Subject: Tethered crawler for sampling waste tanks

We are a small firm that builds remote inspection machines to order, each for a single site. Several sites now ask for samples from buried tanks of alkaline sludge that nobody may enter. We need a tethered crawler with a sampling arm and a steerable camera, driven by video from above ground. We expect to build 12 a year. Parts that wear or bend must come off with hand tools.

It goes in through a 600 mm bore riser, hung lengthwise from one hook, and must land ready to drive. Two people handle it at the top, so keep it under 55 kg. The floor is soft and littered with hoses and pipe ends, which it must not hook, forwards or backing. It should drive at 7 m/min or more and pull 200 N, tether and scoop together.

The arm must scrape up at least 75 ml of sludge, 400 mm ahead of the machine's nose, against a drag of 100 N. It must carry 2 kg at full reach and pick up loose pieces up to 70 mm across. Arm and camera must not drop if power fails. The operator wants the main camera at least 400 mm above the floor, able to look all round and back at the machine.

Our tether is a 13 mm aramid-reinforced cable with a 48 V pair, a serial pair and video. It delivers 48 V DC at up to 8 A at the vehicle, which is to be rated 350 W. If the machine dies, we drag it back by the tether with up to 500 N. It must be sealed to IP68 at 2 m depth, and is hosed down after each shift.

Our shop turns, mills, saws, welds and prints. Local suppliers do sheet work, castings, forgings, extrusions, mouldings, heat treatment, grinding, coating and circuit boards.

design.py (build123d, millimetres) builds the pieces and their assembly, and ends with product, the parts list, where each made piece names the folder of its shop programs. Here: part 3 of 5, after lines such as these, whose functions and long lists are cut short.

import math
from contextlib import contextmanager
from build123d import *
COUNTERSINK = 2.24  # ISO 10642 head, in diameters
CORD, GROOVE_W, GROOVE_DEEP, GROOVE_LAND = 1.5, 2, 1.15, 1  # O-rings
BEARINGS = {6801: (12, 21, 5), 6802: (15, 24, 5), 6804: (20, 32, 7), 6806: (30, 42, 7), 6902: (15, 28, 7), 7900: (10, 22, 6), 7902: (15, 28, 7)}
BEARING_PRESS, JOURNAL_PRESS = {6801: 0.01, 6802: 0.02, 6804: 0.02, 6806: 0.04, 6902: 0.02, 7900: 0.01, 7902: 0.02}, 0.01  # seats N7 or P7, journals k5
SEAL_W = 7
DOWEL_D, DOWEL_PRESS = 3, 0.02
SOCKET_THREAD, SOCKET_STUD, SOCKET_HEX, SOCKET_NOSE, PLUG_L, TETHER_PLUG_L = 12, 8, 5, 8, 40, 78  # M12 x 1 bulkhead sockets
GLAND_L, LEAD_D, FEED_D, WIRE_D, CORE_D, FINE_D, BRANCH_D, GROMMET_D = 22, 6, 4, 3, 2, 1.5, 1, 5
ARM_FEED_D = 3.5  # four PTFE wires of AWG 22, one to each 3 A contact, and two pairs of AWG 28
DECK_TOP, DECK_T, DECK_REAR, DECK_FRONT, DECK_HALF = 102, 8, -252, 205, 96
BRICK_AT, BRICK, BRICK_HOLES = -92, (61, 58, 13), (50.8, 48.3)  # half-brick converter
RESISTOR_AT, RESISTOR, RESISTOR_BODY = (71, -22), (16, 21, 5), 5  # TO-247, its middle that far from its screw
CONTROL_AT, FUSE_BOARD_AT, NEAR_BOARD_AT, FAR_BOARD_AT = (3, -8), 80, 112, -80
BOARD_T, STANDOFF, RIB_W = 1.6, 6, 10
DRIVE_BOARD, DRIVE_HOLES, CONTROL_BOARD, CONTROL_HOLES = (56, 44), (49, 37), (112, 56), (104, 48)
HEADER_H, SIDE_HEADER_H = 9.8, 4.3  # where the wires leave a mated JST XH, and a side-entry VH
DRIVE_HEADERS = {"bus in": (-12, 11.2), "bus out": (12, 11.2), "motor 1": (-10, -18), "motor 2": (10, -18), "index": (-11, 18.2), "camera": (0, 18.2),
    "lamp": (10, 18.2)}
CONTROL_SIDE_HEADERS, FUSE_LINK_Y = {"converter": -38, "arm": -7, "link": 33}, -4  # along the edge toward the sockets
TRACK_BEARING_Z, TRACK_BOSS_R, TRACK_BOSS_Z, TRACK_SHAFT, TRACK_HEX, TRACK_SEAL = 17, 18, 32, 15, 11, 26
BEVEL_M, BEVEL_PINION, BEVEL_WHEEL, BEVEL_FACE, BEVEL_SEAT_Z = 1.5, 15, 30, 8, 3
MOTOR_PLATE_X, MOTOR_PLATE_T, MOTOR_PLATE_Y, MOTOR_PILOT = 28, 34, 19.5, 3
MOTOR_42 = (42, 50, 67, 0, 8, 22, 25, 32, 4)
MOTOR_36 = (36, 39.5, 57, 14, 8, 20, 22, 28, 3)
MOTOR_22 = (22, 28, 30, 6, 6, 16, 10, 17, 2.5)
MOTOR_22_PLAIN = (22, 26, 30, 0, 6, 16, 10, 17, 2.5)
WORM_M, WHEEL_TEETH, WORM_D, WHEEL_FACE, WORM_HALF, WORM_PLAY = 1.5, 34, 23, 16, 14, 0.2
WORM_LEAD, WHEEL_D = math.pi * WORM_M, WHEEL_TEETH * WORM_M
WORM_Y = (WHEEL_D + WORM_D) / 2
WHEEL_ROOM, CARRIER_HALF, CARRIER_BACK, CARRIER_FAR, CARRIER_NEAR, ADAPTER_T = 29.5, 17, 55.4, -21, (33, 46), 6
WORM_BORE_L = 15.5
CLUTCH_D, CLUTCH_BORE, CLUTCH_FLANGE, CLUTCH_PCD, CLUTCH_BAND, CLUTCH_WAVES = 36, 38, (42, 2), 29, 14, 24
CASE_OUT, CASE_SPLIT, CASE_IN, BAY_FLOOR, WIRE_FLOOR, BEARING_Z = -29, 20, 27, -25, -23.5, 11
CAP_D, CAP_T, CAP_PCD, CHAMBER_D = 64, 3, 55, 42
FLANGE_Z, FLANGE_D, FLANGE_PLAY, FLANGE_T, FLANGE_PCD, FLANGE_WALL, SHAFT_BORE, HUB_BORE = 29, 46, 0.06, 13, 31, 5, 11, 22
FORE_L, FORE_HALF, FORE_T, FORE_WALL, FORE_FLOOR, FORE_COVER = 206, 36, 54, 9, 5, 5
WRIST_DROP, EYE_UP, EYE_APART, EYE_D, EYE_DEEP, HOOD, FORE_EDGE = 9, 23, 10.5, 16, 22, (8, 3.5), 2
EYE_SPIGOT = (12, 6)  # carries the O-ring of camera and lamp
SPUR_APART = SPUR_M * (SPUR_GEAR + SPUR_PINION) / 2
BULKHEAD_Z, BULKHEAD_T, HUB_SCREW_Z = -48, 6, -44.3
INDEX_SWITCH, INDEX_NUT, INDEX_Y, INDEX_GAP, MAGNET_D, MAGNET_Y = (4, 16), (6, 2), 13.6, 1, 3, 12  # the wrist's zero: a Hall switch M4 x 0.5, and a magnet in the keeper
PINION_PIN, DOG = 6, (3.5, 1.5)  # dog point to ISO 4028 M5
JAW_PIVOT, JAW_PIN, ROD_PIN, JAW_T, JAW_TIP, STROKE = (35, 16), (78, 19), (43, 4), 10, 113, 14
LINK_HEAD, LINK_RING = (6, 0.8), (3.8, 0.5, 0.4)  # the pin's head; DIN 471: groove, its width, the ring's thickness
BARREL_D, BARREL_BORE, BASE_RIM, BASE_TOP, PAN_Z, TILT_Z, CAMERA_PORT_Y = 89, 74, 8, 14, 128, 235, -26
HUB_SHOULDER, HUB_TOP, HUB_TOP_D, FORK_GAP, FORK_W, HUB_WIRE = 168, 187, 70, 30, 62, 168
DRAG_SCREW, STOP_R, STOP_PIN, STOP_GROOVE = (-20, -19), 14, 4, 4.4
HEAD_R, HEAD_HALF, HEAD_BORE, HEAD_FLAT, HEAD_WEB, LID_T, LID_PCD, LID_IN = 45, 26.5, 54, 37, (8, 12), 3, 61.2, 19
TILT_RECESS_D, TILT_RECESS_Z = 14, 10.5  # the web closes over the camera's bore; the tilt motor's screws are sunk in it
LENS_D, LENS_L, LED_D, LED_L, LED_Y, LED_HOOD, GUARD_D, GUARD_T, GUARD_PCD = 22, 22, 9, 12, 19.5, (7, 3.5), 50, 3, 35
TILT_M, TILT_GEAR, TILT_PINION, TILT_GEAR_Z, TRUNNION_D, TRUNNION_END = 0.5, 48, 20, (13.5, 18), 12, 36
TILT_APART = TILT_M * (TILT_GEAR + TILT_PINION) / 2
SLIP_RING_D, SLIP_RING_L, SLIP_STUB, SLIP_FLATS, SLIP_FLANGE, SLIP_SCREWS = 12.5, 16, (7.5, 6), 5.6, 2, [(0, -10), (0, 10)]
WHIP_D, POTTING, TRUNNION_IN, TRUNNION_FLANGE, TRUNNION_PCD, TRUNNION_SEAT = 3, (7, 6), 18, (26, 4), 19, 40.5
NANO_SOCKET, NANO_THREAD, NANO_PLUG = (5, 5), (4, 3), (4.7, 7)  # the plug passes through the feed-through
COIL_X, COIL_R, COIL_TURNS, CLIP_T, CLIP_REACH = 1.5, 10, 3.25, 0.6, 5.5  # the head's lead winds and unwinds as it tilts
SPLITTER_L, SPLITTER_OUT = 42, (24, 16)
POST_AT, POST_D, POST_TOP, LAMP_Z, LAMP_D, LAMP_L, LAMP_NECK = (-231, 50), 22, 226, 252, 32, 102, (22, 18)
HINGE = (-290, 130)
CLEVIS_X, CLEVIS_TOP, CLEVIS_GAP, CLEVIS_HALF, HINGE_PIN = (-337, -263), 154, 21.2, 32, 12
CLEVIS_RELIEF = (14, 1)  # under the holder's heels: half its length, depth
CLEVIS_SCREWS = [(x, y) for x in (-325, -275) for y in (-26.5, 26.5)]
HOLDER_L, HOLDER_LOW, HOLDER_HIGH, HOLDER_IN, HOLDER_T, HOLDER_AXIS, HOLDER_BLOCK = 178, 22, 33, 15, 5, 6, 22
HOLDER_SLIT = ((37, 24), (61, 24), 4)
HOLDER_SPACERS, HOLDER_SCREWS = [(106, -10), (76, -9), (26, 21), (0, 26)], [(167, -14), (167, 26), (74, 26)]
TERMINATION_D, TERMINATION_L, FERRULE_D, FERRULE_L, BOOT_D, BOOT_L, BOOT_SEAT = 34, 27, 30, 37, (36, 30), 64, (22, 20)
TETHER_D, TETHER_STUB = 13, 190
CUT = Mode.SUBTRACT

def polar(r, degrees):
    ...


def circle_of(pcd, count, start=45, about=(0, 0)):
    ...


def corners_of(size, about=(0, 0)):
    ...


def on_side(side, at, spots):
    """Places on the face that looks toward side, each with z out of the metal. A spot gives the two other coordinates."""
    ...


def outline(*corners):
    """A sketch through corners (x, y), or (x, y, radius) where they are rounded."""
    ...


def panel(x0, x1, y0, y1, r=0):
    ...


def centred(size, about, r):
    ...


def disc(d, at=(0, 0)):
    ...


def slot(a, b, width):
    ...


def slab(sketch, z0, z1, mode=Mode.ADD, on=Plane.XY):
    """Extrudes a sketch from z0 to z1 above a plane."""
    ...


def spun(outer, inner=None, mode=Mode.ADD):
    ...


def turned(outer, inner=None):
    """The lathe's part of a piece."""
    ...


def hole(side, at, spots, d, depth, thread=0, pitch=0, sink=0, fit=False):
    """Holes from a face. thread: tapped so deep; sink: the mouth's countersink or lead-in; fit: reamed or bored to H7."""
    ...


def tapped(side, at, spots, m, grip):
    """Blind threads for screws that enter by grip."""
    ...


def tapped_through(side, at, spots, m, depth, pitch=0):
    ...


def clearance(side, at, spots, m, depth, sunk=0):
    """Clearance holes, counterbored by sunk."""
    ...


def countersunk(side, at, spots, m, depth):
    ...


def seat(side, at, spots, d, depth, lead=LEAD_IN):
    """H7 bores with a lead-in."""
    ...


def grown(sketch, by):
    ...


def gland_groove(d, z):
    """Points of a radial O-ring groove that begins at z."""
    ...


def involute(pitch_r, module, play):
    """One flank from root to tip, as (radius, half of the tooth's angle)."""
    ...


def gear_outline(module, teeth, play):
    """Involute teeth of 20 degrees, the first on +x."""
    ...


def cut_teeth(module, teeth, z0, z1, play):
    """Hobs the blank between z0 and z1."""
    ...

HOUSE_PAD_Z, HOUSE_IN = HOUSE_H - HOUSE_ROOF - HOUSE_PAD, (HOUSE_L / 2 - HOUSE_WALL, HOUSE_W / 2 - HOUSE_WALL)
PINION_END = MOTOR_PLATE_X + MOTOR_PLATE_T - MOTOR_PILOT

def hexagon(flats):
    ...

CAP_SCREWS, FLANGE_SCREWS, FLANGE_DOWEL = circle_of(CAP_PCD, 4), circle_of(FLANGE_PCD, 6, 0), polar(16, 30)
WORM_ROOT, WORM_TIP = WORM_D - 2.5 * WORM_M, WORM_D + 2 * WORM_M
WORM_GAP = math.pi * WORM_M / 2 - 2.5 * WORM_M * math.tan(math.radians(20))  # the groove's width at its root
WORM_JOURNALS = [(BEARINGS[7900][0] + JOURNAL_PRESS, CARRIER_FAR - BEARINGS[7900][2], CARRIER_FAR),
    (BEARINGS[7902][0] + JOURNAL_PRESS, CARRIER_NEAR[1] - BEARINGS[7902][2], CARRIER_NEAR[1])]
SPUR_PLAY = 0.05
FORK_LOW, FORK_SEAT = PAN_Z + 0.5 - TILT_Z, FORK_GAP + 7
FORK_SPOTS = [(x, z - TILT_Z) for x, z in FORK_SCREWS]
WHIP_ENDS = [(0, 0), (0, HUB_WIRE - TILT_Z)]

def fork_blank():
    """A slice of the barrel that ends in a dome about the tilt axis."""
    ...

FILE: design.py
def make_fork_cable_arm():
    r = BARREL_D / 2
    with BuildPart() as arm:
        add(fork_blank())
        slab(slot(*WHIP_ENDS, WHIP_D + 2), FORK_GAP, FORK_GAP + 10, CUT)
        clearance("+Z", r, FORK_SPOTS, 3, r - FORK_GAP, r - FORK_SEAT)
        seat("-Z", FORK_GAP, WHIP_ENDS, *TRUNNION_FLANGE)
        clearance("+Z", r, [spot for end in WHIP_ENDS for spot in circle_of(TRUNNION_PCD, 2, 0, end)], 2.5, r - FORK_GAP - TRUNNION_FLANGE[1], r - TRUNNION_SEAT)
    return arm.part


HEAD_RIM = math.sqrt(HEAD_R**2 - HEAD_HALF**2)
LID_SCREWS = circle_of(LID_PCD, 4)
TILT_MOTOR_SCREWS = [(-TILT_APART, s * 4.5) for s in (-1, 1)]
GUARD_SCREWS, CLIP_SCREW = circle_of(GUARD_PCD, 4), (COIL_X + 2.5, -COIL_R - CLIP_REACH)


def make_camera_head():
    """It looks along x and tilts about z."""
    with BuildPart() as head:
        turned([(2 * HEAD_RIM, -HEAD_HALF), ("arc", HEAD_R), (2 * HEAD_RIM, HEAD_HALF)],
               [(HEAD_BORE, -HEAD_HALF, 0.8), (HEAD_BORE, HEAD_WEB[0]), (14, HEAD_WEB[0]), (14, HEAD_WEB[1]), (HEAD_BORE, HEAD_WEB[1]),
               (HEAD_BORE, HEAD_HALF, 0.8)])
        slab(panel(HEAD_FLAT, HEAD_R + 1, -HEAD_R, HEAD_R), -HEAD_R, HEAD_R, CUT)
        tapped("+Z", HEAD_HALF, LID_SCREWS, 2.5, 5)
        tapped("-Z", -HEAD_HALF, LID_SCREWS, 2.5, 5)
        hole("+Z", HEAD_WEB[1], [(-TILT_APART, 0)], TILT_RECESS_D, HEAD_WEB[1] - TILT_RECESS_Z)
        hole("+Z", TILT_RECESS_Z, [(-TILT_APART, 0)], 4.1, TILT_RECESS_Z - HEAD_WEB[0])
        clearance("+Z", TILT_RECESS_Z, TILT_MOTOR_SCREWS, 1.6, TILT_RECESS_Z - HEAD_WEB[0])
        tapped_through("+Z", HEAD_WEB[1], [CLIP_SCREW], 2.5, HEAD_WEB[1] - HEAD_WEB[0])
        hole("+X", HEAD_FLAT, [(0, 0)], LENS_D + 2 * GROOVE_W, GROOVE_DEEP)  # the guard's O-ring lies here
        seat("+X", HEAD_FLAT - GROOVE_DEEP, [(0, 0)], LENS_D, LENS_L - GROOVE_DEEP, 0.4)
        seat("+X", HEAD_FLAT, [(s * LED_Y, 0) for s in (-1, 1)], LED_D, LED_L)
        hole("+X", HEAD_FLAT, [(s * LED_Y, 0) for s in (-1, 1)], 4, 21)
        tapped("+X", HEAD_FLAT, GUARD_SCREWS, 2.5, 5)
    return head.part

def make_head_lid():
    top, spigot, od, wide = HEAD_HALF + LID_T, HEAD_BORE - 0.05, BEARINGS[6801][1] - BEARING_PRESS[6801], BEARINGS[6801][2]
    with BuildPart() as lid:
        turned([(spigot, LID_IN, 0.5), *gland_groove(spigot, LID_IN + 3), (spigot, HEAD_HALF), (2 * HEAD_RIM, HEAD_HALF), (2 * HEAD_RIM, HEAD_HALF + 0.3),
            (2 * math.sqrt(HEAD_R**2 - top**2), top)],
               [(od, LID_IN, 0.3), (od, LID_IN + wide), (17.5, LID_IN + wide), (17.5, LID_IN + wide + 0.5), (TRUNNION_D + 0.1, LID_IN + wide + 0.5, 0.5),
               (TRUNNION_D + 0.1, top, 0.5)])
        seat("+Z", top, [(STOP_R, 0)], STOP_PIN - DOWEL_PRESS, 6, 0.3)
        countersunk("+Z", top, LID_SCREWS, 2.5, LID_T)
    return lid.part


TRUNNION_SEAL_Z = HEAD_HALF - 0.5


def make_gear_trunnion():
    tip = TILT_M * (TILT_GEAR + 2)
    with BuildPart() as trunnion:
        turned([(tip, TILT_GEAR_Z[0]), (tip, TILT_GEAR_Z[1]), (14.5, TILT_GEAR_Z[1]), (14.5, LID_IN), (TRUNNION_D, LID_IN),
            *gland_groove(TRUNNION_D, TRUNNION_SEAL_Z), (TRUNNION_D, TRUNNION_END, 0.5)])
        cut_teeth(TILT_M, TILT_GEAR, *TILT_GEAR_Z, SPUR_PLAY)
        tapped("+Z", TRUNNION_END, [(0, 0)], 3, 5)
    return trunnion.part


POTTING_Z = TRUNNION_IN + NANO_SOCKET[1]


def make_cable_trunnion():
    """One carries the head, and its twin enters the hub. The whip between them is potted in each, behind a socket."""
    d, flange, top = TRUNNION_D - 0.02, TRUNNION_FLANGE[0] - 0.04, FORK_GAP + TRUNNION_FLANGE[1]
    with BuildPart() as trunnion:
        turned([(d, TRUNNION_IN, 0.5), *gland_groove(d, TRUNNION_SEAL_Z), (d, FORK_GAP), (flange, FORK_GAP), (flange, top, 0.3)],
            [(NANO_SOCKET[0], TRUNNION_IN, 0.3), (NANO_SOCKET[0], POTTING_Z), (POTTING[0], POTTING_Z), (POTTING[0], top, 0.5)])
        tapped_through("+Z", top, circle_of(TRUNNION_PCD, 2, 0), 2.5, TRUNNION_FLANGE[1])
    return trunnion.part


def make_splash_guard():
    """It presses on an O-ring round the lens. The lamps' hoods stand through its notches, so none of their light runs in the sheet."""
    with BuildPart() as guard:
        slab(disc(GUARD_D), 0, GUARD_T)
        for s in (-1, 1):
            slab(slot((s * LED_Y, 0), (s * GUARD_D, 0), LED_HOOD[0] + 0.4), 0, GUARD_T, CUT)
        clearance("+Z", GUARD_T, GUARD_SCREWS, 2.5, GUARD_T)
    return guard.part


# ======== Rear lamp and tether anchor ========

POST_STUD, LAMP_FACE = 12, 13


def make_lamp_post():
    high = POST_TOP - DECK_TOP
    with BuildPart() as post:
        turned([(POST_D, 0, 0.5), (POST_D, high, 0.5), (6, high), (6, high + 3), (8, high + 3), (8, high + POST_STUD, 0.8)])
        tapped("-Z", 0, [(0, 0)], 6, 12)
    return post.part


def make_lamp_bracket():
    """Origin on the post's top; y is up. Its roof shields the lamp."""
    back, axis, half = LAMP_FACE - LAMP_NECK[1], LAMP_Z - POST_TOP, 16
    roof = axis + LAMP_D / 2 + 3
    with BuildPart() as bracket:
        slab(outline((-14, 0, 1), (LAMP_FACE, 0, 1), (LAMP_FACE, roof, 4.2), (38, roof, 1), (38, roof + 4, 2), (back + 10, roof + 7, 8), (back + 4, 59, 1),
            (back, 59, 1), (back, 9, 4.2), (-14, 9, 1)), -half, half)
        slab(panel(back, LAMP_FACE, axis - 13, axis + 13), -half, -8.5, CUT)  # the lamp's neck lies open on this side
        seat("+X", LAMP_FACE, [(axis, 0)], LAMP_NECK[0], LAMP_NECK[1])
        tapped_through("-Y", 0, [(0, 0)], 8, axis - LAMP_NECK[0] / 2 + 1.5)
        tapped_through("+Z", half, [(LAMP_FACE - LAMP_NECK[1] / 2, axis)], 4, 6)
    return bracket.part


def make_tether_clevis():
    """Origin on the pin, y up. Its floor stops the holder at both ends of its swing, and is relieved where the heels turn."""
    x0, x1, low, high = CLEVIS_X[0] - HINGE[0], CLEVIS_X[1] - HINGE[0], DECK_TOP - HINGE[1], CLEVIS_TOP - HINGE[1]
    with BuildPart() as clevis:
        slab(outline((x0, low), (x1, low), (x1, high, 12), (x0, high, 3)), -CLEVIS_HALF, CLEVIS_HALF)
        slab(panel(x0, x1, -HOLDER_LOW, high), -CLEVIS_GAP, CLEVIS_GAP, CUT)
        slab(panel(-CLEVIS_RELIEF[0], CLEVIS_RELIEF[0], -CLEVIS_GAP, CLEVIS_GAP, 8.2), HOLDER_LOW, HOLDER_LOW + CLEVIS_RELIEF[1], CUT, Plane.XZ)
        seat("+Z", CLEVIS_HALF, [(0, 0)], HINGE_PIN, 2 * CLEVIS_HALF)
        tapped("-Y", low, [(x - HINGE[0], y) for x, y in CLEVIS_SCREWS], 5, 12)
    return clevis.part


def make_hinge_pin():
    with BuildPart() as pin:
        turned([(HINGE_PIN - 0.04, -CLEVIS_HALF, 0.5), (HINGE_PIN - 0.04, CLEVIS_HALF, 0.5)])
        tapped("+Z", CLEVIS_HALF, [(0, 0)], 8, 10)
        tapped("-Z", -CLEVIS_HALF, [(0, 0)], 8, 10)
    return pin.part


def holder_plate(side, face):
    with BuildPart() as plate:
        slab(outline((-HOLDER_LOW, -HOLDER_LOW, HOLDER_LOW), (HOLDER_L, -HOLDER_LOW, 3), (HOLDER_L, HOLDER_HIGH, 3),
            (-HOLDER_LOW, HOLDER_HIGH, 8)), 0, HOLDER_T)
        slab(slot((115, 14), (149, 14), 11), 0, HOLDER_T, CUT)
        slab(slot(*HOLDER_SLIT), 0, HOLDER_T, CUT)
        hole("+Z", HOLDER_T, [(0, 0)], HINGE_PIN + 2, HOLDER_T, fit=True)
        countersunk(side, face, HOLDER_SPACERS + HOLDER_SCREWS, 4, HOLDER_T)
    return plate.part


def make_left_holder_plate():
    return holder_plate("+Z", HOLDER_T)


def make_right_holder_plate():
    return holder_plate("-Z", 0)


def make_holder_block():
    back = HOLDER_L - HOLDER_BLOCK
    with BuildPart() as block:
        slab(outline((back, -HOLDER_LOW, 2), (HOLDER_L, -HOLDER_LOW, 3), (HOLDER_L, HOLDER_HIGH, 3), (66, HOLDER_HIGH, 3), (66, 20, 3), (back, 20, 5.2)),
            -HOLDER_IN, HOLDER_IN)
        tapped_through("+X", HOLDER_L, [(HOLDER_AXIS, 0)], 20, HOLDER_BLOCK, 1.5)
        tapped("+Z", HOLDER_IN, HOLDER_SCREWS, 4, 7)
        tapped("-Z", -HOLDER_IN, HOLDER_SCREWS, 4, 7)
    return block.part


def make_holder_spacer():
    with BuildPart() as spacer:
        turned([(10, -HOLDER_IN, 0.3), (10, HOLDER_IN, 0.3)])
        tapped("+Z", HOLDER_IN, [(0, 0)], 4, 7)
        tapped("-Z", -HOLDER_IN, [(0, 0)], 4, 7)
    return spacer.part


TERMINATION_STUDS = (18, 14)


def make_tether_termination():
    """The tether's aramid is potted in its bore."""
    tail, nose = -TERMINATION_STUDS[0], TERMINATION_L + TERMINATION_STUDS[1]
    with BuildPart() as body:
        turned([(20, tail, 1), (20, -4), (17.5, -4), (17.5, 0), (TERMINATION_D, 0, 0.5), (TERMINATION_D, TERMINATION_L, 1), (21.5, TERMINATION_L),
            (21.5, TERMINATION_L + 4), (24, TERMINATION_L + 4), (24, nose, 1)],
               [(9, tail, 0.5), (9, 4), (TETHER_D + 2, 4), (TETHER_D + 2, nose, 0.5)])
        for s in (-1, 1):  # for a 30 spanner
            slab(panel(-TERMINATION_D, TERMINATION_D, s * 15, s * TERMINATION_D), 0, 14, CUT)
    return body.part


def make_tether_ferrule():
    d, long = BOOT_SEAT
    barb = [(d, FERRULE_L + 8), (d + 1.6, FERRULE_L + 8), (d + 1.6, FERRULE_L + 9), (d, FERRULE_L + 13)]
    with BuildPart() as ferrule:
        turned([(FERRULE_D, 0, 0.5), (FERRULE_D, FERRULE_L, 1), (d, FERRULE_L), *barb, (d, FERRULE_L + long, 1)],
            [(24, 0), (24, 16), (25, 16), (25, 22), (TETHER_D + 0.5, 22), (TETHER_D + 0.5, FERRULE_L + long, 0.5)])
    return ferrule.part


def make_tether_boot():
    with BuildPart() as boot:
        turned([(BOOT_D[1], 0), (BOOT_D[0], 8), (BOOT_D[0], 36), (BOOT_D[1], BOOT_L, 2)],
            [(BOOT_SEAT[0] - 0.4, 0), (BOOT_SEAT[0] - 0.4, BOOT_SEAT[1]), (TETHER_D + 0.5, BOOT_SEAT[1]), (TETHER_D + 0.5, BOOT_L)])
    return boot.part


# ======== Bought parts ========

CAP_HEADS = {1.6: (3, 1.5), 2.5: (4.5, 2), 3: (5.5, 2.5), 4: (7, 3), 5: (8.5, 4), 6: (10, 5)}  # head, key
BUTTON_HEADS = {2.5: (4.7, 1.5, 1.5), 3: (5.7, 1.65, 2), 4: (7.6, 2.2, 2.5), 6: (10.5, 3.3, 4), 8: (14, 4.4, 5)}  # head, height, key
HEXAGONS = {3: (5.5, 2, 2.4), 5: (8, 3.5, 4.7), 8: (13, 5.3, 6.8), 12: (18, 7.5, 10.8)}  # flats, head, nut


def cap_screw(m, length):
    head, key = CAP_HEADS[m]
    with BuildPart() as screw:
        spun([(m, -length, 0.1 * m), (m, 0), (head, 0), (head, m, 0.1 * m)])
        slab(hexagon(key), 0.45 * m, m, CUT)
    return screw.part


def countersunk_screw(m, length):
    head = COUNTERSINK * m
    with BuildPart() as screw:
        spun([(m, -length, 0.1 * m), (m, (m - head) / 2), (head, 0)])
        slab(hexagon(0.63 * m), -0.44 * m, 0, CUT)
    return screw.part


def button_screw(m, length):
    head, high, key = BUTTON_HEADS[m]
    with BuildPart() as screw:
        spun([(m, -length, 0.1 * m), (m, 0), (head, 0), (head, 0.15 * high), ("arc", 0.6 * head), (1.25 * key, high)])
        slab(hexagon(key), 0.35 * high, high, CUT)
    return screw.part


def hexagon_bolt(m, length):
    with BuildPart() as bolt:
        spun([(m, -length, 0.1 * m), (m, 0)])
        slab(hexagon(HEXAGONS[m][0]), 0, HEXAGONS[m][1])
    return bolt.part


def set_screw(m, length):
    with BuildPart() as screw:
        spun([(m, -length, 0.12 * m), (m, 0)])
        slab(hexagon(m / 2), -0.45 * m, 0, CUT)
    return screw.part


def make_dog_screw():
    with BuildPart() as screw:
        spun([(DOG[0] - 0.05, -6), (DOG[0] - 0.05, DOG[1] - 6), (5, DOG[1] - 6, 0.4), (5, 0)])
        slab(hexagon(2.5), -2.2, 0, CUT)
    return screw.part


def nut(m):
    with BuildPart() as piece:
        slab(hexagon(HEXAGONS[m][0]) - disc(m), 0, HEXAGONS[m][2])
    return piece.part


def lock_nut(m):
    flats, _, high = HEXAGONS[m]
    with BuildPart() as piece:
        add(nut(m))
        spun([(0.94 * flats, high), (0.8 * flats, high + max(0.3 * m, 1.6))], [(m, high), (m, high + max(0.3 * m, 1.6))])
    return piece.part


def make_index_nut():
    with BuildPart() as piece:
        slab(hexagon(INDEX_NUT[0]) - disc(INDEX_SWITCH[0]), 0, INDEX_NUT[1])
    return piece.part


def ring(bore, d, high, *edge):
    with BuildPart() as piece:
        spun([(d, 0, *edge), (d, high, *edge)], [(bore, 0, *edge), (bore, high, *edge)])
    return piece.part


def dowel(d, length):
    with BuildPart() as pin:
        spun([(d, 0, 0.1 * d), (d, length, 0.1 * d)])
    return pin.part


def parallel_key(width, length):
    with BuildPart() as key:
        slab(slot((0, (width - length) / 2), (0, (length - width) / 2), width), 0, width)
    return key.part


def inner_ring(number):
    bore, d, wide = BEARINGS[number]
    return ring(bore, bore + 0.32 * (d - bore), wide, 0.3)


def outer_ring(number):
    bore, d, wide = BEARINGS[number]
    return ring(bore + 0.32 * (d - bore) + 0.5, d, wide, 0.3)


def flanged_bush(bore, d, length, flange):
    with BuildPart() as bush:
        spun([(d, 1 - length, 0.3), (d, 0), (flange, 0), (flange, 1)], [(bore, 1 - length), (bore, 1)])
    return bush.part


def sleeve_bush(pin, d):
    """As fitted, on a pin of the jaws."""
    return ring(pin + 0.04, d + 0.06, JAW_T, 0.2)


def lip_seal(bore, d):
    """Two sprung lips back to back, with grease between them: one holds the tank's liquid out, the other the grease in."""
    r, out, mid = bore / 2, d / 2, SEAL_W / 2
    half = [(out, 0.7), (out - 0.4, 0), (out - 1.5, 0), (out - 1.5, mid - 0.7), (r + 2.2, mid - 0.7), (r + 2.4, 0.3), (r + 1.6, 0.3), (r, 1.5)]
    with BuildPart() as seal:
        revolve(Plane.XZ * outline(*half, (r + 1.2, mid), *[(x, SEAL_W - z) for x, z in half[::-1]]), Axis.Z)
    return seal.part


def o_ring(bore):
    with BuildPart() as seal:
        Torus((bore + CORD) / 2, CORD / 2)
    return seal.part


def cord_path(room):
    return grown(room, GROOVE_LAND + GROOVE_W / 2).wire()


def cord_seal(room):
    path = cord_path(room)
    with BuildPart() as seal:
        sweep(Plane(path @ 0, z_dir=path % 0) * disc(CORD), path)
    return seal.part


def make_circlip():
    groove, lug = 19, 4
    with BuildPart() as clip:
        slab((disc(groove + 4.2, (0, 0.5)) + (panel(-5.8, 5.8, -groove, 0) & disc(groove + 2 * lug))) - disc(groove) - panel(-1.8, 1.8, -groove, 0), 0, 1.2)
        hole("+Z", 1.2, [(-3.8, -10.9), (3.8, -10.9)], 2, 1.2)
    return clip.part


def make_link_ring():
    groove, _, t = LINK_RING
    with BuildPart() as clip:
        slab((disc(groove + 1.6, (0, 0.1)) + (panel(-2, 2, -4.5, 0) & disc(groove + 4.4))) - disc(groove) - panel(-0.5, 0.5, -4.5, 0), 0, t)
        hole("+Z", t, [(-1.25, -3), (1.25, -3)], 1, t)
    return clip.part


def make_standoff():
    with BuildPart() as standoff:
        spun([(3, -STANDOFF, 0.3), (3, 0)])
        slab(hexagon(5.5), 0, STANDOFF)
        hole("+Z", STANDOFF, [(0, 0)], 3, 4.5)
    return standoff.part


def motor_back(motor):
    return -sum(motor[1:4])


def motor_case(motor):
    d, gearbox, _, _, shaft, _, boss, pcd, m = motor
    neck = d - 1.5
    with BuildPart() as case:
        spun([(neck, motor_back(motor), 0.8), (neck, -gearbox), (d, -gearbox, 0.3), (d, 0, 0.3), (boss, 0), (boss, 2)])
        hole("+Z", 2, [(0, 0)], shaft + 0.1, 8)
        hole("+Z", 0, circle_of(pcd, 4), m, 2 * m)
    return case.part


def motor_shaft(d, length):
    with BuildPart() as shaft:
        spun([(d, -5.9), (d, length, 0.3)])
        slab(panel(shaft_flat(d), d, -d, d), 3, length, CUT)
    return shaft.part


def shaft_flat(d):
    return d / 2 - (1 if d > 6 else 0.5)


def d_bore(d):
    return disc(d) & panel(-d, shaft_flat(d), -d, d)


def make_tilt_motor():
    with BuildPart() as case:
        slab(panel(-5, 5, -6, 6, 0.5), -9, 0)
        slab(disc(12) & panel(-5, 5, -6, 6), -24, -9)
        slab(disc(4), 0, 0.8)
        hole("+Z", 0.8, [(0, 0)], 3.1, 6.8)
        hole("+Z", 0, [(0, -4.5), (0, 4.5)], 1.6, 2.2)
    return case.part


def make_tilt_pinion():
    with BuildPart() as pinion:
        slab(gear_outline(TILT_M, TILT_PINION, SPUR_PLAY) - d_bore(3), *TILT_GEAR_Z)
    return pinion.part


def bevel_teeth(teeth, mate):
    """Adds straight teeth whose cone has its apex in the origin; gives the root's (diameter, z) at toe and heel."""
    cone, slant = math.atan2(teeth, mate), BEVEL_M * math.hypot(teeth, mate) / 2
    back, toe = slant * math.tan(cone), 1 - BEVEL_FACE / slant
    flank = involute(back, BEVEL_M, 0.15)
    flank = [(flank[0][0] - 0.6, flank[0][1]), *flank]

    def at(r, angle, share):
        rise = r * math.cos(angle) - back
        return Vector(slant * math.sin(cone) + rise * math.cos(cone), r * math.sin(angle), slant * math.cos(cone) - rise * math.sin(cone)) * share

    ends = [Wire.make_polygon([at(r, -a, share) for r, a in flank] + [at(r, a, share) for r, a in flank[::-1]]) for share in (toe, 1)]
    tooth = Solid.make_loft(ends, True)
    add([Rot(0, 0, 360 * k / teeth) * tooth for k in range(teeth)])
    return [(2 * p.X, p.Z) for p in (at(back - 1.25 * BEVEL_M, 0, share) for share in (toe - 0.004, 1.004))]


def make_bevel_wheel():
    with BuildPart() as wheel:
        toe, heel = bevel_teeth(BEVEL_WHEEL, BEVEL_PINION)
        spun([(24, BEVEL_SEAT_Z, 0.3), (24, toe[1]), toe, heel, (heel[0] - 3.2, 16.2), (19, 16.2), (19, TRACK_BEARING_Z)],
            [(TRACK_SHAFT, BEVEL_SEAT_Z, 0.3), (TRACK_SHAFT, TRACK_BEARING_Z)])
        slab(panel(0, TRACK_SHAFT / 2 + 2.3, -2.5, 2.5), BEVEL_SEAT_Z, TRACK_BEARING_Z - 0.8, CUT)
    return wheel.part


def make_bevel_pinion():
    journal, (tail, _, wide), shaft = BEARINGS[6802][0], BEARINGS[6801], MOTOR_42[4]
    with BuildPart() as pinion:
        toe, heel = bevel_teeth(BEVEL_PINION, BEVEL_WHEEL)
        spun([toe, heel, (18, heel[1] + 0.3), (18, MOTOR_PLATE_X), (journal, MOTOR_PLATE_X), (journal, PINION_END - wide, 0.5), (tail, PINION_END - wide),
            (tail, PINION_END, 0.5)])
        slab(d_bore(shaft), PINION_END - 20, PINION_END, CUT)
    return pinion.part


def make_worm():
    (far, tail, _), (near, collar, nose) = WORM_JOURNALS
    neck, flank = 13.5, 2.5 * WORM_M * math.tan(math.radians(20))
    with BuildPart() as worm:
        spun([(far, tail, 0.5), (far, CARRIER_FAR), (neck, CARRIER_FAR, 0.3), (neck, -WORM_HALF - 3), (WORM_TIP, 1 - WORM_HALF), (WORM_TIP, WORM_HALF - 1),
            (18, WORM_HALF + 2), (18, collar, 0.3), (near, collar), (near, nose, 0.5)])
        turn = Helix(WORM_LEAD, WORM_LEAD, WORM_D / 2, mode=Mode.PRIVATE)
        section = Plane.XZ * outline((WORM_ROOT / 2, -WORM_GAP / 2), (WORM_ROOT / 2 + 2.5 * WORM_M, -WORM_GAP / 2 - flank),
            (WORM_ROOT / 2 + 2.5 * WORM_M, WORM_GAP / 2 + flank), (WORM_ROOT / 2, WORM_GAP / 2))
        groove = sweep(section, turn, is_frenet=True, mode=Mode.PRIVATE)
        for k in range(-4, 4):
            add(Pos(0, 0, k * WORM_LEAD) * groove, mode=CUT)
        slab(d_bore(MOTOR_36[4]), nose - WORM_BORE_L, nose, CUT)
        hole("+Z", nose, [(0, 0)], MOTOR_36[4], 1, sink=MOTOR_36[4] + 1)
    return worm.part


def wheel_gap(z):
    """The gap that the worm's thread sweeps out of the wheel at height z; the worm lies on +x."""
    hob = WORM_D / 2 + 1.25 * WORM_M
    root, rim = WORM_Y - math.sqrt(hob**2 - z**2), WHEEL_D / 2 + 1.5 * WORM_M + 0.2

    def flank(r, side):
        angles = []
        for swing in (math.radians(k / 4) for k in range(-120, 121)):
            across = WORM_Y - r * math.cos(swing)
            reach = math.hypot(across, z)
            half = WORM_LEAD / 4 + WORM_PLAY / 2 - (reach - WORM_D / 2) * math.tan(math.radians(20))
            along = r * math.sin(swing) - WORM_M / 2 * math.atan2(z, across)
            angles += [swing - (along - side * half) / (WHEEL_D / 2)] * (reach < hob + 1e-6)
        return (*polar(r, math.degrees(max(angles) if side > 0 else min(angles))), z)

    left, right = ([flank(r, side) for r in (root, root + 0.3 * (rim - root), rim)] for side in (1, -1))
    return Wire([Edge.make_three_point_arc(*left), Edge.make_line(left[2], right[2]), Edge.make_three_point_arc(*right[::-1]),
        Edge.make_line(right[0], left[0])])


def make_worm_wheel():
    half = WHEEL_FACE / 2
    gap = Solid.make_loft([wheel_gap((half + 0.1) * k / 3) for k in range(-3, 4)])
    with BuildPart() as wheel:
        spun([(WHEEL_D + 3 * WORM_M, z) for z in (-half, half)], [(CLUTCH_BORE, z, 0.5) for z in (-half, half)])
        revolve(Plane.XZ * disc(WORM_D - 2 * WORM_M, (WORM_Y, 0)), Axis.Z, mode=CUT)  # the throat
        add([Rot(0, 0, 360 * (k + 0.5) / WHEEL_TEETH) * gap for k in range(WHEEL_TEETH)], mode=CUT)
    return wheel.part


def tolerance_ring(t):
    """A split band of spring steel, whose waves stand 0.1 into the wheel's bore."""
    land, crest = CLUTCH_D / 2, CLUTCH_BORE / 2 + 0.1 - t
    wave = ((land, 0), (land, 0.3), (crest, 0.6), (crest, 0.7))
    inside = [(r, 360 * (k + share + 0.35) / CLUTCH_WAVES) for k in range(CLUTCH_WAVES) for r, share in wave][:-2]
    with BuildPart() as band:
        slab(outline(*[polar(r, a) for r, a in inside], *[polar(r + t, a) for r, a in inside[::-1]]), 0, CLUTCH_BAND)
    return band.part


def make_converter():
    with BuildPart() as brick:
        slab(panel(-BRICK[0] / 2, BRICK[0] / 2, -BRICK[1] / 2, BRICK[1] / 2, 1), 0, BRICK[2])
        clearance("+Z", BRICK[2], corners_of(BRICK_HOLES), 3, BRICK[2])
    return brick.part


def make_brake_resistor():
    with BuildPart() as resistor:
        slab(centred(RESISTOR[:2], (0, -RESISTOR_BODY), 0.5), 0, RESISTOR[2])
        clearance("+Z", RESISTOR[2], [(0, 0)], 3, RESISTOR[2])
    return resistor.part


def make_gland():
    """Sold with an O-ring under its hexagon."""
    with BuildPart() as gland:
        spun([(12, -8), (12, 5.5), (16.7, 5.5), (16.7, 16), ("arc", 9), (12, GLAND_L)], [(LEAD_D, -8), (LEAD_D, GLAND_L)])
        slab(hexagon(15) - disc(LEAD_D), 0, 3.5)
    return gland.part


def bulkhead_socket(m):
    with BuildPart() as socket:
        spun([(m, -SOCKET_STUD, 0.5), (m, SOCKET_HEX + SOCKET_NOSE, 0.5)])
        slab(hexagon(m + 6), 0, SOCKET_HEX)
        slab(disc(m + 2 * GROOVE_W) - disc(m), 0, GROOVE_DEEP, CUT)
    return socket.part


def cable_plug(m, length):
    d = m + 4
    with BuildPart() as plug:
        spun([(d, 0, 0.5), (d, 11, 0.5), (d - 3, 11), (d - 3, 13), (d - 1, 13, 0.5), (d - 1, 0.65 * length), (9, length, 0.5)])
        hole("-Z", 0, [(0, 0)], m, SOCKET_NOSE + 1)
    return plug.part


def make_nano_socket():
    (d, long), (m, nose) = NANO_SOCKET, NANO_THREAD
    with BuildPart() as socket:
        spun([(m, -nose, 0.3), (m, 0), (d - 0.05, 0), (d - 0.05, long, 0.2)])
    return socket.part


def make_nano_plug():
    (d, long), (m, nose) = NANO_PLUG, NANO_THREAD
    with BuildPart() as plug:
        spun([(d, 0), (d, nose + 1.5), (CORE_D + 0.6, long)])
        hole("-Z", 0, [(0, 0)], m, nose + 0.5)
    return plug.part


def make_cable_clip():
    """Origin under its screw; the lead runs along x."""
    loop = CORE_D + 2 * CLIP_T
    eye = (CLIP_REACH, loop / 2)
    with BuildPart() as clip:
        slab(disc(loop, eye) + panel(-3, CLIP_REACH, 0, 2 * CLIP_T) - disc(CORE_D, eye), -2.5, 2.5, on=Plane.YZ)
        clearance("+Z", 2 * CLIP_T, [(0, 0)], 2.5, 2 * CLIP_T)
    return clip.part


def make_splitter():
    """Plugs into the lamp and passes the trunk on to the camera; x is up."""
    with BuildPart() as splitter:
        spun([(18, 0, 0.5), (18, 11, 0.5), (15, 11), (15, 13), (19, 13, 1), (19, SPLITTER_L, 2)])
        hole("-Z", 0, [(0, 0)], SOCKET_THREAD, SOCKET_NOSE + 1)
        for s in (-1, 1):
            slab(disc(11, (0, SPLITTER_OUT[0])), 0, s * SPLITTER_OUT[1], on=Plane.XZ)
    return splitter.part


def make_rear_lamp():
    """Origin on the bracket's face; it shines along z, and x is up."""
    neck, long = LAMP_NECK[0] - 0.05, LAMP_L - LAMP_NECK[1]
    with BuildPart() as lamp:
        spun([(SOCKET_THREAD, -LAMP_NECK[1] - SOCKET_NOSE, 0.5), (SOCKET_THREAD, -LAMP_NECK[1]), (neck, -LAMP_NECK[1], 0.5), (neck, 0), (LAMP_D - 3, 0, 1),
            (LAMP_D - 3, long - 22), (LAMP_D, long - 20), (LAMP_D, long, 1)])
        slab(panel(10, 27, -9, 9, 2), 28, 66)  # its potted driver
        hole("+Z", long, [(0, 0)], LAMP_D - 7, 2)
    return lamp.part


def sealed_module(d, length, window):
    """A potted camera or lamp, with its window at z = 0."""
    with BuildPart() as module:
        spun([(d - 0.04, -length, 0.3), (d - 0.04, 0, 0.3)])
        hole("+Z", 0, [(0, 0)], window, 0.6)
    return module.part


EYE_SEAL_Z, HEAD_SEAL_Z = -EYE_DEEP - 4.2, -7


def make_eye(window):
    """The forearm's camera or lamp, with an O-ring spigot behind it."""
    d = EYE_SPIGOT[0] - 0.04
    with BuildPart() as eye:
        add(sealed_module(EYE_D, EYE_DEEP, window))
        spun([(d, 0.2 - EYE_DEEP - EYE_SPIGOT[1], 0.3), *gland_groove(d, EYE_SEAL_Z), (d, -EYE_DEEP)])
    return eye.part


def head_module(d, length, window):
    with BuildPart() as module:
        add(sealed_module(d, length, window))
        slab(disc(d) - disc(d - 0.04 - 2 * GROOVE_DEEP), HEAD_SEAL_Z, HEAD_SEAL_Z + GROOVE_W, CUT)
    return module.part


def make_head_lamp():
    hood, high = LED_HOOD
    with BuildPart() as lamp:
        add(head_module(LED_D, LED_L, hood - 1))
        add(ring(hood - 1, hood, high))
    return lamp.part


def make_grommet():
    with BuildPart() as grommet:
        spun([(GROMMET_D + 0.5, -BULKHEAD_T, 0.5), (GROMMET_D + 0.5, 0), (GROMMET_D + 2, 0), (GROMMET_D + 2, 1, 0.3)], [(CORE_D, -BULKHEAD_T), (CORE_D, 1)])
    return grommet.part


def make_slip_ring():
    with BuildPart() as stator:
        spun([(SLIP_RING_D, -SLIP_RING_L), (SLIP_RING_D, 0, 0.3)])
        slab(slot(*[(x, 0.7 * y) for x, y in SLIP_SCREWS], SLIP_RING_D), -BULKHEAD_T - SLIP_FLANGE, -BULKHEAD_T)
        clearance("+Z", -BULKHEAD_T, SLIP_SCREWS, 2.5, SLIP_FLANGE)
        hole("+Z", 0, [(0, 0)], SLIP_STUB[0] + 0.1, 6)
    return stator.part


def make_slip_ring_rotor():
    with BuildPart() as rotor:
        spun([(SLIP_STUB[0], -5.9), (*SLIP_STUB, 0.3)])
        for s in (-1, 1):
            slab(panel(-4, 4, s * SLIP_FLATS / 2, s * 4), 0.5, SLIP_STUB[1], CUT)
    return rotor.part


def make_tether():
    with BuildPart() as tether:
        spun([(TETHER_D + 1.9, 4), (TETHER_D + 1.9, 36), (TETHER_D, 40), (TETHER_D, TETHER_STUB)])
    return tether.part


# ======== Fitting: where each copy goes, on which body, and in which order ========

PLACES, BODIES, JOINS, ORDER, JOINTS, STOPS, COUPLES, LOOPS, DRIVES, CABLES = {}, {"chassis": []}, [], [], [], [], [], [], [], []
OPEN_STEPS, HERE = [ORDER], Pos()
X, Y, Z = (lambda d: Vector(d, 0, 0)), (lambda d: Vector(0, d, 0)), (lambda d: Vector(0, 0, d))


def frame(origin, x, z):
    return Plane(origin, x_dir=x, z_dir=z).location


def rounded(vector):
    return [round(c, 4) + 0.0 for c in vector]


def join(a, b, how):
    JOINS.append([a, b, how])


def cable(d, *through, finish="black rubber"):
    CABLES.append({"d": d, "finish": finish, "through": list(through)})


class Fitter:
    """Works in a frame of its own on one body. A move is the way by which a copy leaves its place."""

    def __init__(self, place=HERE, body="chassis"):
        self.place, self.body = place, body

    def at(self, place=HERE, body=None):
        return Fitter(self.place * place, body or self.body)

    def point(self, *xyz):
        return rounded((self.place * Pos(*xyz)).position)

    def way(self, vector):
        return rounded((self.place * Pos(vector)).position - self.place.position)

    def via(self, x, y, z, heading=None):
        return [self.body, self.point(x, y, z), *([self.way(Vector(heading).normalized())] if heading else [])]

    def copy(self, name, place=HERE, body=None):
        PLACES.setdefault(name, []).append(self.place * place)
        BODIES.setdefault(body or self.body, []).append(f"{name}-{len(PLACES[name])}")
        return BODIES[body or self.body][-1]

    def step(self, copies, *moves, **how):
        if len(moves) == 1:
            how.update({"from": self.way(moves[0].normalized()), "travel": round(moves[0].length, 1)})
        elif moves:
            how["path"] = [self.way(move) for move in moves]
        OPEN_STEPS[-1].append({"put": copies, **how})
        return copies

    def put(self, name, place=HERE, *moves, body=None, **how):
        return self.step([self.copy(name, place, body)], *moves, **how)[0]

    def several(self, name, places, travel):
        """Copies that come in side by side along their own z."""
        copies = [self.copy(name, place) for place in places]
        return self.at(places[0]).step(copies, Z(travel))

    def screws(self, name, side, at, spots):
        return self.several(name, on_side(side, at, spots), float(name.split("x")[-1]) + 2)

    def unit(self, fixed, moving, body, place, *moves, turn=HERE):
        return self.step([self.copy(fixed, place), self.copy(moving, place * turn, body)], *moves)

    def bearing(self, number, z, body, *moves):
        return self.unit(f"Bearing {number} outer ring", f"Bearing {number} inner ring", body, Pos(0, 0, z), *moves)

    @contextmanager
    def group(self, name, *moves):
        """What is built aside, and then put in as one."""
        OPEN_STEPS.append([])
        yield
        steps = OPEN_STEPS.pop()
        OPEN_STEPS[-1].append({"group": name, "steps": steps})
        self.step([f"@{name}"], *moves)

    def hinge(self, name, on, moves, axis=Z(1), span=None, **more):
        JOINTS.append({"name": name, "type": "hinge", "on": on, "moves": moves, "at": self.point(0, 0, 0), "axis": self.way(axis),
            **({"range": list(span)} if span else {}), **more})


FLIP = Rot(180, 0, 0)


def geared(joint, rotor, ratio, between, motor, rated, peak, speed, **more):
    COUPLES.append({"follows": rotor, "drive": joint, "ratio": round(ratio, 5), "between": between})
    DRIVES.append({"joint": joint, "by": motor, "rated": rated, "peak": peak, "speed": speed, **more})


def fit_board(face, name="Drive board", holes=DRIVE_HOLES, headers=DRIVE_HEADERS):
    """A board on four standoffs; gives a fitter over each of its headers."""
    face.several("Standoff", [Pos(*spot) for spot in corners_of(holes)], STANDOFF + 2)
    face.put(name, Pos(0, 0, STANDOFF), Z(50))
    face.screws("Cap screw M3x5", "+Z", STANDOFF + BOARD_T, corners_of(holes))
    return {key: face.at(Pos(*spot, STANDOFF + BOARD_T + HEADER_H)) for key, spot in headers.items()}


def fit_socket(f, side, at, spot, name="Bulkhead socket", m=SOCKET_THREAD):
    socket = f.at(on_side(side, at, [spot])[0])
    socket.put(f"O-ring {m}", Pos(0, 0, GROOVE_DEEP - CORD / 2), Z(10))
    socket.put(name, HERE, Z(SOCKET_STUD + 2))
    return socket

def plug_in(socket, name="Plug", length=PLUG_L):
    socket.put(name, Pos(0, 0, SOCKET_HEX), Z(SOCKET_NOSE + 2))
    return socket.at(Pos(0, 0, SOCKET_HEX + length))


def leaves(end):
    return end.via(0, 0, 0, Z(1))


def enters(end):
    return end.via(0, 0, 0, Z(-1))


def behind(part, depth=SOCKET_STUD):
    """The terminals at the back of a socket, motor or module."""
    return part.at(Pos(0, 0, -depth) * FLIP)


def fit_cap(f, side, at):
    face = f.at(Pos(0, 0, at) * (HERE if side == "+Z" else FLIP))
    face.put("O-ring 44.5", Pos(0, 0, CORD / 2 - GROOVE_DEEP - CAP_T), Z(10))
    face.put("Joint cap", Pos(0, 0, -CAP_T), Z(10))
    face.screws("Black countersunk screw M3x8", "+Z", 0, CAP_SCREWS)


def fit_cord(f, name, z, way=1):
    f.put(name, Pos(0, 0, z + way * (CORD / 2 - GROOVE_DEEP)), Z(way * 50))


def fit_dowels(f, owner, spots, z, way=1):
    for pin in f.several("Dowel 3x8", on_side("+Z" if way > 0 else "-Z", z - way * 4.5, spots), 10):
        join(pin, owner, "press")


def press_dowels(f, owner, size, side, at, spots):
    """Each stands half out of its face."""
    d, length = size
    for pin in f.several(f"Dowel {d}x{length}", [place * Pos(0, 0, -length / 2) for place in on_side(side, at, spots)], length):
        join(pin, owner, "press")


# ---- Wiring

def wire(start, end, *between, d=WIRE_D):
    cable(d, leaves(start), *between, enters(end))


def through_joint(joint):
    """From the link, through the hollow shaft, under the cap and along the groove into the housing."""
    case = joint.case
    return [joint.link.via(0, 0, FLANGE_T, Z(-1)), case.via(-3.4, 0, -12, Z(-1)), case.via(8.6, 0, -24, X(1)), case.via(23, 0, WIRE_FLOOR + 2, X(1)),
        case.via(48, 0, WIRE_FLOOR + 2, X(1))]


def backward(points):
    return [[body, at, *[[-c for c in heading] for heading in rest]] for body, at, *rest in points[::-1]]


def wire_arm(bracket, socket, shoulder, elbow, headers, fore, fore_headers, eyes, spindle, index):
    wire(behind(socket), headers["bus in"], bracket.via(-13, 8, 31), *through_joint(shoulder), shoulder.case.via(63, -9, -8), shoulder.case.via(78, -8, 11),
        d=ARM_FEED_D)
    wire(headers["motor 1"], shoulder.terminals, shoulder.case.via(120, -16, 12), shoulder.case.via(166, 7, 10), shoulder.case.via(184, 24, 4))
    wire(headers["motor 2"], elbow.terminals, elbow.case.via(200, 45, 10))
    wire(headers["bus out"], fore_headers["bus in"], elbow.case.via(188, 15, 7), elbow.case.via(90, -10, -6), *backward(through_joint(elbow)),
        fore.via(4, 2, 32), fore.via(26, 8, 44), d=ARM_FEED_D)
    wire(fore_headers["motor 1"], behind(spindle.at(Pos(SPUR_APART, 0)), BULKHEAD_T - BULKHEAD_Z - motor_back(MOTOR_22)), fore.via(58, -12, 40),
        fore.via(74, -11, 30), d=CORE_D)
    wire(fore_headers["motor 2"], behind(spindle, BULKHEAD_T - BULKHEAD_Z - motor_back(MOTOR_22)), fore.via(64, -7, 41), fore.via(72, 7, 32), d=CORE_D)
    for eye, key, s in zip(eyes, ("camera", "lamp"), (-1, 1)):
        z = FORE_T / 2 + s * (EYE_APART + 1)
        approach = [fore.via(92, 4, 45), fore.via(122, -22, 41)] if s > 0 else [fore.via(80, 6, 42), fore.via(100, -4, 41), fore.via(114, -23.5, 38),
            fore.via(130, -25.2, 19)]
        wire(fore_headers[key], behind(eye, EYE_DEEP + EYE_SPIGOT[1]), *approach, fore.via(FORE_L + BULKHEAD_Z - 3, -EYE_UP, z, X(1)), d=CORE_D)
    wire(fore_headers["index"], behind(index, INDEX_SWITCH[1]), fore.via(60, 23, 40), fore.via(92, 24, 32), fore.via(116, 22, 16), fore.via(134, 13, 13),
        d=FINE_D)


def wire_camera(c, socket, headers, pan, fork):
    motor_end = PAN_Z + BULKHEAD_Z - BULKHEAD_T + motor_back(MOTOR_22_PLAIN)
    cable(CORE_D, leaves(behind(socket)), c.via(-4, -25, 17.5), c.via(-17, -21, 17.5), c.via(-28, -15, 23), headers["bus in"].via(0, 0, 0))
    cable(CORE_D, leaves(headers["motor 1"]), c.via(-31, -5, 40), c.via(-21, -6, 18), c.via(0, -3, 16.5), c.via(SPUR_APART - 11, 0, motor_end + 1.5, X(1)))
    stator = c.via(0, 0, PAN_Z + BULKHEAD_Z - SLIP_RING_L, Z(1))
    cable(CORE_D, leaves(headers["motor 2"]), c.via(-33, 5, 44), c.via(-22, 5, 17.5), c.via(-4, 4, 20), stator)
    for key, y in (("camera", 0), ("lamp", 10)):
        cable(FINE_D, headers[key].via(0, 0, 0), c.via(-24, y, 20), c.via(-12, y, 17), c.via(-1, y / 2, 26), stator)
    wires, plug, turn = HUB_WIRE - PAN_Z, TRUNNION_IN - NANO_PLUG[1], 3.1 * FINE_D
    cable(FINE_D, pan.via(0, 0, BULKHEAD_Z + SLIP_STUB[1], Z(1)), pan.via(0, 0, wires, Z(1)), pan.via(0, -turn, wires + turn, Y(-1)),
        pan.via(0, -9, wires + turn, Y(-1)), pan.via(0.8, -9 - turn, wires, Z(-1)), pan.via(1.6, -9, wires - turn, Y(1)), pan.via(0, plug, wires, Y(1)))
    bend, down, low = 3.1 * WHIP_D, FORK_GAP + 8.3, WHIP_ENDS[1][1]
    cable(WHIP_D, fork.via(0, low, -POTTING_Z, Z(-1)), fork.via(0, low, bend - down, Z(-1)), fork.via(0, low + bend, -down, Y(1)), fork.via(0, -bend, -down, Y(1)),
        fork.via(0, 0, bend - down, Z(1)), fork.via(0, 0, -POTTING_Z, Z(1)))


def wire_head(fork, head):
    """From the plug, which stands with the fork, a loose coil of 250 mm to the clip, which turns with the head; then the branches."""
    plug, bend, high = NANO_PLUG[1] - TRUNNION_IN, 3.2 * CORE_D, HEAD_WEB[0] - CLIP_T - CORE_D / 2
    low, steps, out = plug + bend, round(8 * COIL_TURNS), polar(bend, 45)[0]
    rise = (high - low) / steps
    lead_in = [head.via(out, out, low, (1, 1, 0)), head.via(out, 3 * out, low, (-1, 1, 0)), head.via(-out, 3 * out, low, (-1, -1, 0))]
    coil = [head.via(COIL_X + x, y, low + k * rise, (-y, x, 4 * rise / math.pi * (k < steps))) for k in range(steps + 1) for x, y in [polar(COIL_R, 180 + 45 * k)]]
    fan = head.via(CLIP_SCREW[0] + 3, -COIL_R, high, X(1))
    cable(CORE_D, fork.via(0, 0, plug, Z(1)), *lead_in, *coil, fan)
    cable(BRANCH_D, fan, head.via(HEAD_FLAT - LENS_L, -7, 5, X(1)))
    for s, way in ((-1, []), (1, [head.via(11, -4, 7), head.via(11, 8, 7), head.via(10, 16, 3)])):
        cable(BRANCH_D, fan, *way, head.via(17, s * LED_Y, 0, X(1)), head.via(HEAD_FLAT - LED_L, s * LED_Y, 0, X(1)))
    cable(BRANCH_D, fan, head.via(10, -15, 0), head.via(2, -20, -8), head.via(-12, -14, -16), head.via(-TILT_APART, -2, -16.8, Y(1)))


def bundle(d, start, end, *between):
    """Single wires, which turn right at their terminals."""
    cable(d, start.via(0, 0, 0), *between, end.via(0, 0, 0))


def wire_near_housing(f, sockets, control, headers):
    pins_in, pins_out = (f.at(Pos(BRICK_AT + s * 24, s * 8, HOUSE_PAD_Z - BRICK[2] - FEED_D / 2)) for s in (-1, 1))
    edge, z = CONTROL_AT[1] + CONTROL_BOARD[1] / 2, HOUSE_PAD_Z - STANDOFF - BOARD_T - SIDE_HEADER_H
    side = {key: f.at(frame((CONTROL_AT[0] + x, edge, z), X(1), Y(1))) for key, x in CONTROL_SIDE_HEADERS.items()}
    resistor = f.at(Pos(RESISTOR_AT[0], RESISTOR_AT[1] + RESISTOR_BODY + RESISTOR[1] / 2 + 2, HOUSE_PAD_Z - RESISTOR[2]))
    cable(FEED_D, leaves(sockets["tether"]), f.via(-134, 4, 8.4), pins_in.via(0, 0, 0, (2, -1, 0)))
    bundle(WIRE_D, pins_in, control["input"], f.via(-100, -10, 6), f.via(-62, -15, 4.5))
    cable(FEED_D, pins_out.via(0, 0, 0, (1, 2, 0)), f.via(-59.5, 24, 8.2), f.via(-47, 33.5, 10), enters(side["converter"]))
    cable(CORE_D, leaves(sockets["tether"]), f.via(-140, 0, 10), f.via(-116, -26, 5), f.via(-50, -24, 3), f.via(8, -28, 3),
        control["tether"].via(0, 0, 0))
    for key in ("arm", "link"):
        wire(side[key], sockets[key], d=FEED_D)
    bundle(WIRE_D, control["drive"], headers["bus in"], f.via(68, -8, 4), f.via(88, -10, 4))
    bundle(WIRE_D, control["brake"], resistor, f.via(50, -24, 5), f.via(62, -13, 11))
    cable(WIRE_D, headers["motor 1"].via(0, 0, 0), f.via(100, 30, 12), enters(sockets["track"]))


def wire_far_housing(f, sockets, fuses, headers):
    link = f.at(frame((FUSE_BOARD_AT + DRIVE_BOARD[0] / 2, -FUSE_LINK_Y, HOUSE_PAD_Z - STANDOFF - BOARD_T - SIDE_HEADER_H), Y(1), X(1)))
    wire(link, sockets["link"], d=FEED_D)
    wire(sockets["trunk"], sockets["link"], f.via(138, 18, 18), d=CORE_D)
    bundle(WIRE_D, fuses["drive"], headers["bus in"], f.via(50, 14, 4), f.via(-50, -2, 3.5), f.via(-76, -8, 3.5))
    cable(WIRE_D, fuses["mast"].via(0, 0, 0), f.via(40, -27, 5), f.via(-90, -29, 9), enters(sockets["mast"]))
    cable(WIRE_D, fuses["trunk"].via(0, 0, 0), f.via(104, -8, 3.5), f.via(128, 16, 6), enters(sockets["trunk"]))
    cable(CORE_D, headers["lamp"].via(0, 0, 0), f.via(-48, -12, 7), f.via(-20, 18, 8), f.via(30, 29, 10), f.via(118, 29, 16), enters(sockets["trunk"]))
    cable(WIRE_D, headers["motor 1"].via(0, 0, 0), f.via(-110, 19, 6), enters(sockets["track"]))


def wire_deck(chassis, near, far, tracks, splitter, box_plug, camera_plug, arm_plug, holder):
    at = chassis.via
    wire(near["link"], far["link"], at(-46, -8, 113), at(-130, -2, 108), at(-222, 4, 108), at(-252, 34, 108), at(-272, 72, 114), at(-290, 106, 123), d=LEAD_D)
    ways = {"near": [near["track"], at(44, -11, 98), at(45, -28, 58)],
        "far": [far["track"], at(178, 90, 126), at(156, 50, 120), at(80, 14, 120), at(40, 9, 98), at(37, 24, 62)]}
    for name, (plug, *way) in ways.items():
        gland, motor = tracks[name]
        cable(LEAD_D, leaves(plug), *way, gland.via(0, 0, GLAND_L, Z(-1)), gland.via(0, 0, -18, Z(-1)))
        cable(WIRE_D, gland.via(0, 0, -18, Z(-1)), gland.via(0, 0, -28.7, Z(-1)), enters(motor))
    wire(near["arm"], arm_plug, at(-42, -19, 132), at(-20, -38, 146), at(-4, -76, 154), at(42, -96, 167), d=LEAD_D)
    wire(far["mast"], box_plug, at(186, 136, 152), at(180, 74, 198), d=LEAD_D)
    out = [splitter.at(place) for place in on_side("+Y", SPLITTER_OUT[1], [(0, SPLITTER_OUT[0])]) + on_side("-Y", -SPLITTER_OUT[1], [(0, SPLITTER_OUT[0])])]
    out.sort(key=lambda end: end.point(0, 0, 0)[1])
    wire(out[0], camera_plug, at(-194, -20, 225), at(-186, -37, 180), at(-158, -44, 146), d=LEAD_D)
    wire(far["trunk"], out[1], at(-214, 19, 128), at(-245, 32, 134), at(-249, 66, 160), at(-240, 84, 205), at(-222, 88, 242), d=LEAD_D)
    cable(7, holder.via(HOLDER_L - TERMINATION_STUDS[0], HOLDER_AXIS, 0, X(-1)), holder.via(88, HOLDER_AXIS, 0, X(-1)), holder.via(54, -22, -2),
        at(-370, -52, 112), at(-352, -110, 120), enters(near["tether"]))
